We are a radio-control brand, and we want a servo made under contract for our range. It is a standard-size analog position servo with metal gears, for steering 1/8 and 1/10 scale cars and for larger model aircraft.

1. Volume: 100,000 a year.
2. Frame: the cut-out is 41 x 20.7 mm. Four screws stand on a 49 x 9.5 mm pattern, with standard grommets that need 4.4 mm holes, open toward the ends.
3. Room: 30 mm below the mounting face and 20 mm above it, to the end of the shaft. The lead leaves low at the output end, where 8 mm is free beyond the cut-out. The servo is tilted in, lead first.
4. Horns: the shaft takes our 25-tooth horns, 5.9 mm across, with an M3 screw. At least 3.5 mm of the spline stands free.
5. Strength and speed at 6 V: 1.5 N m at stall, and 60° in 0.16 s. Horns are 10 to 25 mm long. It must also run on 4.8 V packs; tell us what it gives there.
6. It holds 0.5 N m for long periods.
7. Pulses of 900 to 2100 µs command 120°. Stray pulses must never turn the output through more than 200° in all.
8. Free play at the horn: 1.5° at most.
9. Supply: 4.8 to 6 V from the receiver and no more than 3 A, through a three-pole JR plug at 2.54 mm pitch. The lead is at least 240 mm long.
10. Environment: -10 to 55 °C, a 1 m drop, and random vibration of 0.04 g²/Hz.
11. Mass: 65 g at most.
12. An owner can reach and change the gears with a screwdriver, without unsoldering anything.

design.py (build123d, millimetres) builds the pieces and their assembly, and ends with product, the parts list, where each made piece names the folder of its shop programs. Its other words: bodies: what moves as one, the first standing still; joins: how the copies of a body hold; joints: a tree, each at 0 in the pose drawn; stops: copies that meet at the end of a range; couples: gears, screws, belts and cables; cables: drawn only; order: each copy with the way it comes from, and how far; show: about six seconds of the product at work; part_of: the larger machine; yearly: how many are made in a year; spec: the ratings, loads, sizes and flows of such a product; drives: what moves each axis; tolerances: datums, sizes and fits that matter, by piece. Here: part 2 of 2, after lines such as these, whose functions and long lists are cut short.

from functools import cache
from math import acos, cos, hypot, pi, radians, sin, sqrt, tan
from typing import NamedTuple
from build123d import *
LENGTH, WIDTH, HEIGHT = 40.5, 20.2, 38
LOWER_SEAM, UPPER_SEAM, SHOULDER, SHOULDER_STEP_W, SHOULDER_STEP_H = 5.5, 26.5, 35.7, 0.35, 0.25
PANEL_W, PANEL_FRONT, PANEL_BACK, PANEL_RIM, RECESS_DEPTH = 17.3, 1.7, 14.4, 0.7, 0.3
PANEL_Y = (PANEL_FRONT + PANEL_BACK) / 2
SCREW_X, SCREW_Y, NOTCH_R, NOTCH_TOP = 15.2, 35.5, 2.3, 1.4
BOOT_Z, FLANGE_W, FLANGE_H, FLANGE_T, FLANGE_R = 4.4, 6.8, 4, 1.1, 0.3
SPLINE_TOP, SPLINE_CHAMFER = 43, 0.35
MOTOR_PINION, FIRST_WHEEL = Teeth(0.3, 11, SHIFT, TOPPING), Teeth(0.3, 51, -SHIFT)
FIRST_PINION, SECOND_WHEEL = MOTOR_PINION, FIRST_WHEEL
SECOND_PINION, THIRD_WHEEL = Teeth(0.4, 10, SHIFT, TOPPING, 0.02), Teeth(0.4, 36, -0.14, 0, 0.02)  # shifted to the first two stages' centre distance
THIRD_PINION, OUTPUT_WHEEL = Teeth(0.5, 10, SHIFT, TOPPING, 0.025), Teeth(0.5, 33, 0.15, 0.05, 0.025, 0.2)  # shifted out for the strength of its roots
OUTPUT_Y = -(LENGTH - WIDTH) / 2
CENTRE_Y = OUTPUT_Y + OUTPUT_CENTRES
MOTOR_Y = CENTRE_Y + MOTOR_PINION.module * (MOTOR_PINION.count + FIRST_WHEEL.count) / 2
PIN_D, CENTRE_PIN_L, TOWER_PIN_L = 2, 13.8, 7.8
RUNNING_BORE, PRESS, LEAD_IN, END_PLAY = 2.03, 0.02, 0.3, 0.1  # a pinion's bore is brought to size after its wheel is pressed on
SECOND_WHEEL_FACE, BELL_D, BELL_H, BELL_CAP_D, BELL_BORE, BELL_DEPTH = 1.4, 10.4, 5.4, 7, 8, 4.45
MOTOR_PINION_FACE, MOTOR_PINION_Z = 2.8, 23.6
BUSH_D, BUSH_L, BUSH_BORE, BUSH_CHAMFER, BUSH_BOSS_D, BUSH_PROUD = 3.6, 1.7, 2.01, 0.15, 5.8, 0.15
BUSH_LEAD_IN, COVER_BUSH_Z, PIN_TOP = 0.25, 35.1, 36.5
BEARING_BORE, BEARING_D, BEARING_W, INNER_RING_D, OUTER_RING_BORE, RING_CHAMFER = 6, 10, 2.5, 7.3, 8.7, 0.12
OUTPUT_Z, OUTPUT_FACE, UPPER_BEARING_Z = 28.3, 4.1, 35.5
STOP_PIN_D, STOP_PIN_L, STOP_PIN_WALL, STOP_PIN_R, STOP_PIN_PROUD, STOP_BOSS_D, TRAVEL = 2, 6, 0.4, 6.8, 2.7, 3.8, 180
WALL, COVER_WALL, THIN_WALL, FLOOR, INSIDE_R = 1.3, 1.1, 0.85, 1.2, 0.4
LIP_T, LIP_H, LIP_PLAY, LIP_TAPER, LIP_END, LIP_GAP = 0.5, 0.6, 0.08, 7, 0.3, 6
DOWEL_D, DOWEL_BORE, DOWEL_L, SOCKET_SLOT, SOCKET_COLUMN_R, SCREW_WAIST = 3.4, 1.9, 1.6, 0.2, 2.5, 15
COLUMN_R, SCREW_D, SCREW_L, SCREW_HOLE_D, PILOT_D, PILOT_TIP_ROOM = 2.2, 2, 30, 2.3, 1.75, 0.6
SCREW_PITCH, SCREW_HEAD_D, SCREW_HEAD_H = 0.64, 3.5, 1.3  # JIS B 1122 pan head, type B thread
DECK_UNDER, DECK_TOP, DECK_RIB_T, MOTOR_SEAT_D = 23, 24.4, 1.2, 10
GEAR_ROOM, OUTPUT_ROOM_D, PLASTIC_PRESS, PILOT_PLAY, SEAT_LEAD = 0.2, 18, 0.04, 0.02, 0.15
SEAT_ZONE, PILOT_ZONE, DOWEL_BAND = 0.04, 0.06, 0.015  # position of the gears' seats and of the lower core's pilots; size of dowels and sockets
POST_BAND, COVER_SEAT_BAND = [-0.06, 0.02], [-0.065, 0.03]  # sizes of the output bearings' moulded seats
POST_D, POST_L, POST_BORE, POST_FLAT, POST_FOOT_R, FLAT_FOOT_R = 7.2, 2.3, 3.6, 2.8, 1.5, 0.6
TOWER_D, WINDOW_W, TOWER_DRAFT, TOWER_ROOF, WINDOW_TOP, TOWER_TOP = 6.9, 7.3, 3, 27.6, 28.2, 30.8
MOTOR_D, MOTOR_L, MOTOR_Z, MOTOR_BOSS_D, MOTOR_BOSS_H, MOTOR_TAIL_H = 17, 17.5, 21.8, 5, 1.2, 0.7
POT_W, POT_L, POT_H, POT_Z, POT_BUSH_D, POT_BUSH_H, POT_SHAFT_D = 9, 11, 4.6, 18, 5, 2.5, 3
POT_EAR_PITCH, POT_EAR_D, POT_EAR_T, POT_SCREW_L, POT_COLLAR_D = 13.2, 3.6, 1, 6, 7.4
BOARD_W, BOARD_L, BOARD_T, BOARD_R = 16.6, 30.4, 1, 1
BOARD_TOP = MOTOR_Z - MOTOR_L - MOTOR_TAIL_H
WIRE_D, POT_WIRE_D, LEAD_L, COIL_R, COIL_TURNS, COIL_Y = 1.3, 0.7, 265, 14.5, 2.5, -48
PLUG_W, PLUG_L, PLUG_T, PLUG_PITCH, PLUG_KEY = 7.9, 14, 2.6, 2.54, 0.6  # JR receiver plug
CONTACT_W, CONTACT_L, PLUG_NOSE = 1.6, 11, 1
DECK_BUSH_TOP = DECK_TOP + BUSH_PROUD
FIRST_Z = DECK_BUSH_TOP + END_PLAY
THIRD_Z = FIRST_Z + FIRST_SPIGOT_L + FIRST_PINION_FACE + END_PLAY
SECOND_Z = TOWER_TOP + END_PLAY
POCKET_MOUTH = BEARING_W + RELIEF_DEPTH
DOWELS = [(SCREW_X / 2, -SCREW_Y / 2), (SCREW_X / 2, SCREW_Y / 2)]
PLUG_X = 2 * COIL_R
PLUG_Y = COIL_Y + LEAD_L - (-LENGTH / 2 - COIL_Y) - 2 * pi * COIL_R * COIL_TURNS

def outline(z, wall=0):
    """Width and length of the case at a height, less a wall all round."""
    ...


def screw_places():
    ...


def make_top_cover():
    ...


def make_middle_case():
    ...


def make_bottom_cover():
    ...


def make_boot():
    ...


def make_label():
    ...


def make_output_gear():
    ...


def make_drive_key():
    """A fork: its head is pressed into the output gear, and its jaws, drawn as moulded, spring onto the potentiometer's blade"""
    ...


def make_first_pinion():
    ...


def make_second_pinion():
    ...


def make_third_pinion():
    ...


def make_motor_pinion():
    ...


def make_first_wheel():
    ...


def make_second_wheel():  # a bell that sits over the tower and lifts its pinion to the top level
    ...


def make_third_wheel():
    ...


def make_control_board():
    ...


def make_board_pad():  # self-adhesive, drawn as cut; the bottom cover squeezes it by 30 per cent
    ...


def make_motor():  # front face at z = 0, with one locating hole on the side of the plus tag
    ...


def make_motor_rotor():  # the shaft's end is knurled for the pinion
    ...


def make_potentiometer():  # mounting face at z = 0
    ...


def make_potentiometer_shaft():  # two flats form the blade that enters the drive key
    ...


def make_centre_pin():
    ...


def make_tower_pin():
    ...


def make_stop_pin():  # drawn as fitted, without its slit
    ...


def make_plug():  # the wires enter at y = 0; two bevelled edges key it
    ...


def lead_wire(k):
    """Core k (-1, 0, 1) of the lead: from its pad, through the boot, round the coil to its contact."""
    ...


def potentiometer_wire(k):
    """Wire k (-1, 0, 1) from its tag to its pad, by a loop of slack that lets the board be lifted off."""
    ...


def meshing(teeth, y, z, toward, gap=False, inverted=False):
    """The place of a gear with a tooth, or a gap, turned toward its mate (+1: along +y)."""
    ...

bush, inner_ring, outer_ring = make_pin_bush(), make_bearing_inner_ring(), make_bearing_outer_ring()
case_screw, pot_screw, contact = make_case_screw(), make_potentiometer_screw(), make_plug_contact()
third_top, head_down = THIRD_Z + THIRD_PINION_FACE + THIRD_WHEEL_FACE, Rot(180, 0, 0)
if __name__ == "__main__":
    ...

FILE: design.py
    assembly = Compound(children=[
        Location() * make_middle_case(),  # Middle case-1
        Location() * make_top_cover(),  # Top cover-1
        Location() * make_bottom_cover(),  # Bottom cover-1
        Pos(0, PANEL_Y, HEIGHT - RECESS_DEPTH) * make_label(),  # Label-1
        Pos(0, -LENGTH / 2, BOOT_Z) * make_boot(),  # Boot-1
        *[Pos(0, 0, NOTCH_TOP) * place * head_down * case_screw for place in screw_places()],  # Case screw
        Pos(0, MOTOR_Y, MOTOR_Z) * make_motor(),  # Motor-1
        Pos(0, MOTOR_Y, MOTOR_Z) * make_motor_rotor(),  # Motor rotor-1
        meshing(MOTOR_PINION, MOTOR_Y, MOTOR_PINION_Z, -1) * make_motor_pinion(),  # Motor pinion-1
        meshing(FIRST_WHEEL, CENTRE_Y, FIRST_Z, 1, gap=True) * make_first_wheel(),  # First wheel-1
        meshing(FIRST_PINION, CENTRE_Y, FIRST_Z, 1) * make_first_pinion(),  # First pinion-1
        meshing(SECOND_WHEEL, MOTOR_Y, SECOND_Z - BELL_DEPTH, -1, gap=True) * make_second_wheel(),  # Second wheel-1
        meshing(SECOND_PINION, MOTOR_Y, SECOND_Z, -1) * make_second_pinion(),  # Second pinion-1
        meshing(THIRD_WHEEL, CENTRE_Y, third_top, 1, gap=True, inverted=True) * make_third_wheel(),  # Third wheel-1
        meshing(THIRD_PINION, CENTRE_Y, third_top, -1, inverted=True) * make_third_pinion(),  # Third pinion-1
        Pos(0, OUTPUT_Y, OUTPUT_Z) * make_output_gear(),  # Output gear-1
        Pos(0, OUTPUT_Y, OUTPUT_Z + POCKET_MOUTH) * Plane.YZ.location * make_drive_key(),  # Drive key-1
        Pos(0, OUTPUT_Y - STOP_PIN_R, OUTPUT_Z + OUTPUT_FACE + STOP_PIN_PROUD - STOP_PIN_L) * make_stop_pin(),  # Stop pin-1
        Pos(0, CENTRE_Y, DECK_BUSH_TOP - BUSH_L) * bush,  # Pin bush-1
        Pos(0, CENTRE_Y, COVER_BUSH_Z) * bush,  # Pin bush-2
        Pos(0, MOTOR_Y, COVER_BUSH_Z) * bush,  # Pin bush-3
        Pos(0, CENTRE_Y, PIN_TOP - CENTRE_PIN_L) * make_centre_pin(),  # Centre pin-1
        Pos(0, MOTOR_Y, PIN_TOP - TOWER_PIN_L) * make_tower_pin(),  # Tower pin-1
        *[Pos(0, OUTPUT_Y, z) * inner_ring for z in (OUTPUT_Z, UPPER_BEARING_Z)],  # Bearing inner ring
        *[Pos(0, OUTPUT_Y, z) * outer_ring for z in (OUTPUT_Z, UPPER_BEARING_Z)],  # Bearing outer ring
        Pos(0, OUTPUT_Y, POT_Z) * make_potentiometer(),  # Potentiometer-1
        Pos(0, OUTPUT_Y, POT_Z) * make_potentiometer_shaft(),  # Potentiometer shaft-1
        *[Pos(k * POT_EAR_PITCH / 2, OUTPUT_Y, POT_Z - POT_EAR_T) * head_down * pot_screw for k in (-1, 1)],  # Potentiometer screw
        Pos(0, 0, BOARD_TOP - BOARD_T) * make_control_board(),  # Control board-1
        Pos(0, 0, FLOOR) * make_board_pad(),  # Board pad-1
        Pos(PLUG_X, PLUG_Y, PLUG_T / 2) * make_plug(),  # Plug-1
        *[Pos(PLUG_X + k * PLUG_PITCH, PLUG_Y + PLUG_L - PLUG_NOSE, PLUG_T / 2) * contact for k in (-1, 0, 1)],  # Plug contact
    ])

UP, DOWN, COMMANDED = [0, 0, 1], [0, 0, -1], 120
SEAM_FACE, DOWEL_Z = [outline(UPPER_SEAM, LIP_T / 2)[0] / 2, 0, UPPER_SEAM], UPPER_SEAM - DOWEL_L / 2
CASE_PLASTIC = {"material": "PBT-GF30", "finish": "#2c3338 plastic"}
BRASS = {"material": "brass C360", "finish": "brass"}
BRONZE = {"material": "phosphor bronze", "finish": "bronze"}  # hard-drawn CuSn8 bar
GEAR_STEEL = {"material": "case-hardening steel 16MnCr5", "finish": "steel"}
MOTOR = "brushed DC motor, iron core, 17 x 17.5 mm, 6 V, 16600 rpm, 9.5 mN m and 3 A at stall"
POTENTIOMETER = "rotary potentiometer 5 kOhm, 220 degrees, position sensor"
BEARING = "ball bearing MR106, 6 x 10 x 2.5"
NEEDLE = {"material": "bearing steel 100Cr6", "finish": "steel"}
PLUG = "JR servo plug, 3 poles, 2.54 mm pitch, 6 V DC 3 A"


def screw(length, grams):
    return {"bought": f"pan head tapping screw JIS B 1122 type B, {SCREW_D} x {length}", "material": "steel", "finish": "blackened steel", "grams": grams,
            "threads": [{"male": True, "d": SCREW_D, "pitch": -SCREW_PITCH, "from": [0, 0, 0], "to": [0, 0, -length]}]}


product = {
    "name": "JX standard analog servo with metal gears",
    "yearly": 100000,
    "part_of": "radio-controlled model",
    "pieces": {
        "Middle case": {"folder": "middle_case", **CASE_PLASTIC},
        "Top cover": {"folder": "top_cover", **CASE_PLASTIC},
        "Bottom cover": {"folder": "bottom_cover", **CASE_PLASTIC},
        "Label": {"folder": "label", "material": "PET", "finish": "#2f8fe8 plastic"},
        "Boot": {"folder": "boot", "material": "TPE", "finish": "black rubber"},
        "Motor pinion": {"folder": "motor_pinion", **BRONZE},
        "First wheel": {"folder": "first_wheel", **BRASS},
        "First pinion": {"folder": "first_pinion", **BRONZE},
        "Second wheel": {"folder": "second_wheel", **BRASS},
        "Second pinion": {"folder": "second_pinion", **GEAR_STEEL},
        "Third wheel": {"folder": "third_wheel", **GEAR_STEEL},
        "Third pinion": {"folder": "third_pinion", **GEAR_STEEL},
        "Output gear": {"folder": "output_gear", **GEAR_STEEL, "finish": "nickel"},  # MIM-8620, by the name of the nearest wrought grade
        "Drive key": {"folder": "drive_key", "material": "acetal (POM)", "finish": "white plastic"},
        "Pin bush": {"folder": "pin_bush", **BRASS},
        "Control board": {"folder": "control_board", "material": "FR4", "finish": "green plastic"},
        "Board pad": {"folder": "board_pad", "material": "foam", "finish": "dark grey foam"},
        "Motor": {"bought": MOTOR, "material": "steel", "finish": "zinc steel", "grams": 11.5},
        "Motor rotor": {"bought": MOTOR, "material": "steel", "finish": "steel", "grams": 6},
        "Potentiometer": {"bought": POTENTIOMETER, "material": "PBT-GF30", "finish": "black plastic", "grams": 1.1},
        "Potentiometer shaft": {"bought": POTENTIOMETER, "material": "brass", "finish": "brass", "grams": 0.9},
        "Bearing inner ring": {"bought": BEARING, "material": "bearing steel 100Cr6", "finish": "steel", "grams": 0.22},
        "Bearing outer ring": {"bought": BEARING, "material": "bearing steel 100Cr6", "finish": "steel", "grams": 0.38},
        "Centre pin": {"bought": f"hardened needle roller DIN 5402-3, {PIN_D} x {CENTRE_PIN_L}", **NEEDLE, "grams": 0.34},
        "Tower pin": {"bought": f"hardened needle roller DIN 5402-3, {PIN_D} x {TOWER_PIN_L}", **NEEDLE, "grams": 0.19},
        "Stop pin": {"bought": f"spring pin ISO 8752, {STOP_PIN_D} x {STOP_PIN_L}", "material": "spring steel", "finish": "blackened steel", "grams": 0.09},
        "Case screw": screw(SCREW_L, 0.6),
        "Potentiometer screw": screw(POT_SCREW_L, 0.18),
        "Plug": {"bought": PLUG, "material": "PA6", "finish": "black plastic", "grams": 0.2},
        "Plug contact": {"bought": PLUG, "material": "phosphor bronze", "finish": "gold", "grams": 0.06},
    },
    # Both inner rings are slip fits: the lower one rests on its post, and friction takes the upper one along with the shaft.
    # The potentiometer's blade is keyed between the drive key's sprung jaws, without play. Centre pin and boot are shut in by the case.
    "bodies": {
        "case": ["Middle case-1"],
        "output": ["Output gear-1", "Drive key-1", "Stop pin-1", "Bearing outer ring-1", "Bearing inner ring-2", "Potentiometer shaft-1"],
        "third gear": ["Third wheel-1", "Third pinion-1"],
        "second gear": ["Second wheel-1", "Second pinion-1"],
        "first gear": ["First wheel-1", "First pinion-1"],
        "rotor": ["Motor rotor-1", "Motor pinion-1"],
    },
    # The motor's shaft, the spigots of the first two pinions and the bushes are knurled, and drawn smooth
    "joins": [
        ["Motor pinion-1", "Motor rotor-1", "press"],
        ["First pinion-1", "First wheel-1", "press"],
        ["Second pinion-1", "Second wheel-1", "press"],
        ["Third pinion-1", "Third wheel-1", "press"],
        ["Stop pin-1", "Output gear-1", "press"],
        ["Drive key-1", "Output gear-1", "press"],
        ["Pin bush-1", "Middle case-1", "press"],
        ["Pin bush-2", "Top cover-1", "press"],
        ["Pin bush-3", "Top cover-1", "press"],
        ["Tower pin-1", "Middle case-1", "press"],
        ["Bearing outer ring-1", "Output gear-1", "press"],
        ["Bearing outer ring-2", "Top cover-1", "press"],
        ["Motor-1", "Middle case-1", "glue"],
        ["Control board-1", "Motor-1", "solder"],
        ["Board pad-1", "Bottom cover-1", "glue"],
        ["Label-1", "Top cover-1", "glue"],
    ],
    "joints": [
        # Pulses of 900 to 2100 microseconds command the middle 120 degrees; the stop pin ends the travel
        {"name": "output", "type": "hinge", "on": "case", "moves": "output", "at": [0, OUTPUT_Y, UPPER_BEARING_Z], "axis": UP, "range": [-TRAVEL / 2, TRAVEL / 2]},
        {"name": "third gear", "type": "hinge", "on": "case", "moves": "third gear", "at": [0, CENTRE_Y, THIRD_Z], "axis": UP},
        {"name": "second gear", "type": "hinge", "on": "case", "moves": "second gear", "at": [0, MOTOR_Y, SECOND_Z], "axis": UP},
        {"name": "first gear", "type": "hinge", "on": "case", "moves": "first gear", "at": [0, CENTRE_Y, FIRST_Z], "axis": UP},
        {"name": "rotor", "type": "hinge", "on": "case", "moves": "rotor", "at": [0, MOTOR_Y, MOTOR_Z], "axis": UP},
    ],
    "stops": [{"joint": "output", "at": side * TRAVEL / 2, "between": ["Stop pin-1", "Top cover-1"]} for side in (-1, 1)],
    "couples": [
        {"follows": "third gear", "drive": "output", "ratio": -OUTPUT_WHEEL.count / THIRD_PINION.count, "between": ["Third pinion-1", "Output gear-1"]},
        {"follows": "second gear", "drive": "third gear", "ratio": -THIRD_WHEEL.count / SECOND_PINION.count, "between": ["Second pinion-1", "Third wheel-1"]},
        {"follows": "first gear", "drive": "second gear", "ratio": -SECOND_WHEEL.count / FIRST_PINION.count, "between": ["First pinion-1", "Second wheel-1"]},
        {"follows": "rotor", "drive": "first gear", "ratio": -FIRST_WHEEL.count / MOTOR_PINION.count, "between": ["Motor pinion-1", "First wheel-1"]},
    ],
    # The bridge chops at 22 kHz, so the rated torque takes a smooth 0.9 A, and 1.6 W warms the winding by about 60 K.
    "drives": [{"joint": "output", "by": ["Motor-1", "Motor rotor-1"], "rated": 0.5, "peak": 1.5, "speed": 375, "brake": False}],
    # Supply: one rail, 4.8 to 6 V and 2.5 A at stall, from the receiver through the plug and the red and brown cores to J1.
    # Logic: 3.3 V and 5 mA from the regulator U4. Signal: the orange core, to the pulse timer U1 and on to the amplifier U2.
    # Motor: the H-bridge U3 (4 A, with current and heat cut-outs), through the motor's two tags in the board. Without pulses the bridge sleeps.
    # Potentiometer: three wires, from 3.3 V, ground and the amplifier's position input. Plus on the motor's plus tag
    # turns the output clockwise, and the wiper toward the red wire. There is no brake, fan or stop button.
    "cables": [
        *[{"d": WIRE_D, "finish": f"{colour} plastic", "through": lead_wire(k)} for k, colour in ((-1, "#ff8c3c"), (0, "#d8283c"), (1, "#5c3228"))],
        *[{"d": POT_WIRE_D, "finish": f"{colour} plastic", "through": potentiometer_wire(k)} for k, colour in ((-1, "red"), (0, "white"), (1, "black"))],
    ],
    "order": [
        {"put": ["Middle case-1"]},
        {"put": ["Pin bush-1"], "from": UP, "travel": 12},
        {"put": ["Potentiometer-1", "Potentiometer shaft-1"], "from": DOWN, "travel": 35},
        {"put": ["Potentiometer screw-1", "Potentiometer screw-2"], "from": DOWN, "travel": 25},
        {"group": "motor", "steps": [{"put": ["Motor-1", "Motor rotor-1"]}, {"put": ["Motor pinion-1"], "from": UP, "travel": 8}]},
        {"put": ["@motor"], "from": DOWN, "travel": 28},
        # The lead, with its plug crimped on and the boot threaded on, is soldered to the board first, as are the potentiometer's wires
        {"put": ["Control board-1"], "from": DOWN, "travel": 8},
        {"put": ["Boot-1"], "from": DOWN, "travel": 8},
        # Each wheel is pressed onto its pinion. The running bore is then brought to size and gauged: reamed in bronze, lapped on a diamond mandrel in steel.
        {"group": "first gear", "steps": [{"put": ["First wheel-1"]}, {"put": ["First pinion-1"], "from": UP, "travel": 6}]},
        {"put": ["@first gear"], "path": [[0, 0, UPPER_SEAM + END_PLAY - FIRST_Z], [WIDTH, 0, 0]]},
        {"put": ["Centre pin-1", "Tower pin-1"], "from": UP, "travel": 15},
        {"group": "second gear", "steps": [{"put": ["Second wheel-1"]}, {"put": ["Second pinion-1"], "from": UP, "travel": 6}]},
        {"put": ["@second gear"], "from": UP, "travel": 15},
        {"group": "output", "steps": [{"put": ["Output gear-1"]},
                                      {"put": ["Stop pin-1"], "from": UP, "travel": 16},
                                      {"put": ["Drive key-1"], "from": DOWN, "travel": 10},
                                      {"put": ["Bearing inner ring-1", "Bearing outer ring-1"], "from": DOWN, "travel": 6}]},
        # The potentiometer is turned until a neutral pulse leaves the motor still; then the drive key goes on its blade. Pins and meshes are greased.
        {"put": ["@output"], "from": UP, "travel": 12},
        {"group": "third gear", "steps": [{"put": ["Third wheel-1"]}, {"put": ["Third pinion-1"], "from": DOWN, "travel": 6}]},
        {"put": ["@third gear"], "from": UP, "travel": 18},
        {"group": "top", "steps": [{"put": ["Top cover-1"]},
                                   {"put": ["Pin bush-2", "Pin bush-3"], "from": DOWN, "travel": 14},
                                   {"put": ["Bearing inner ring-2", "Bearing outer ring-2"], "from": DOWN, "travel": 15}]},
        {"put": ["@top"], "from": UP, "travel": 20},
        {"group": "bottom", "steps": [{"put": ["Bottom cover-1"]}, {"put": ["Board pad-1"], "from": UP, "travel": 8}]},
        {"put": ["@bottom"], "from": DOWN, "travel": 10},
        {"put": [f"Case screw-{k}" for k in (1, 2, 3, 4)], "from": DOWN, "travel": 34},
        {"put": ["Label-1"], "from": UP, "travel": 8},
        {"put": ["Plug-1", "Plug contact-1", "Plug contact-2", "Plug contact-3"], "from": UP, "travel": 10},
    ],
    "show": [
        {"move": {"output": COMMANDED / 2}, "seconds": 1},
        {"move": {"output": -COMMANDED / 2}, "seconds": 1.5},
        {"move": {"output": COMMANDED / 4}, "seconds": 1.2},
        {"move": {"output": -COMMANDED / 4}, "seconds": 1},
        {"move": {"output": 0}, "seconds": 0.8},
    ],
    # The moulds' pins are corrected after first shots, until the seats lie in their zones about the seam and the dowels.
    # With centres 0.04 closer every mesh keeps backlash; 0.08 wider, with the pins' play, every contact ratio stays over 1.15.
    "tolerances": {
        "Middle case": {"datums": [SEAM_FACE, *([x + (DOWEL_D + PILOT_PLAY) / 2, y, DOWEL_Z] for x, y in DOWELS)], "features": [
            {"at": [*DOWELS[0], DOWEL_Z], "d": DOWEL_D + PILOT_PLAY, "size": [-DOWEL_BAND, DOWEL_BAND]},
            {"at": [(BEARING_BORE - PILOT_PLAY) / 2, OUTPUT_Y, OUTPUT_Z + POST_L / 2], "d": BEARING_BORE - PILOT_PLAY, "size": POST_BAND, "position": SEAT_ZONE},
            *({"at": [d / 2, y, z], "d": d, "position": zone} for y, z, d, zone in (
                (CENTRE_Y, DECK_TOP - BUSH_L / 2, BUSH_D - PLASTIC_PRESS, SEAT_ZONE),
                (MOTOR_Y, TOWER_TOP - PIN_D / 2, PIN_D - PRESS, SEAT_ZONE),
                (MOTOR_Y, MOTOR_Z + MOTOR_BOSS_H / 2, MOTOR_BOSS_D + PILOT_PLAY, PILOT_ZONE),
                (OUTPUT_Y, POT_Z + POT_BUSH_H / 2, POT_BUSH_D + 2 * PILOT_PLAY, PILOT_ZONE)))]},
        "Top cover": {"datums": [SEAM_FACE, *([x + DOWEL_D / 2, y, DOWEL_Z] for x, y in DOWELS)], "features": [
            *({"at": [x + DOWEL_D / 2, y, DOWEL_Z], "d": DOWEL_D, "size": [-DOWEL_BAND, DOWEL_BAND]} for x, y in DOWELS),
            {"at": [(BEARING_D - PLASTIC_PRESS) / 2, OUTPUT_Y, UPPER_BEARING_Z + BEARING_W / 2], "d": BEARING_D - PLASTIC_PRESS, "size": COVER_SEAT_BAND, "position": SEAT_ZONE},
            *({"at": [(BUSH_D - PLASTIC_PRESS) / 2, y, COVER_BUSH_Z + BUSH_L / 2], "d": BUSH_D - PLASTIC_PRESS, "position": SEAT_ZONE} for y in (CENTRE_Y, MOTOR_Y))]},
    },
    "spec": {"grams": 55.6, "volts": 6, "celsius": [-10, 55], "drop_mm": 1000, "g2_per_hz": 0.04, "mates": [["Output gear-1", "M3"]],
             # Stall torque, and what it puts on the spline through a horn of 10 mm
             "loads": [{"joint": "output", "newton_metres": 1.5},
                       {"on": "Output gear-1", "newtons": 150, "way": [1, 0, 0], "at": [0, OUTPUT_Y, SPLINE_TOP - 1]}]},
}
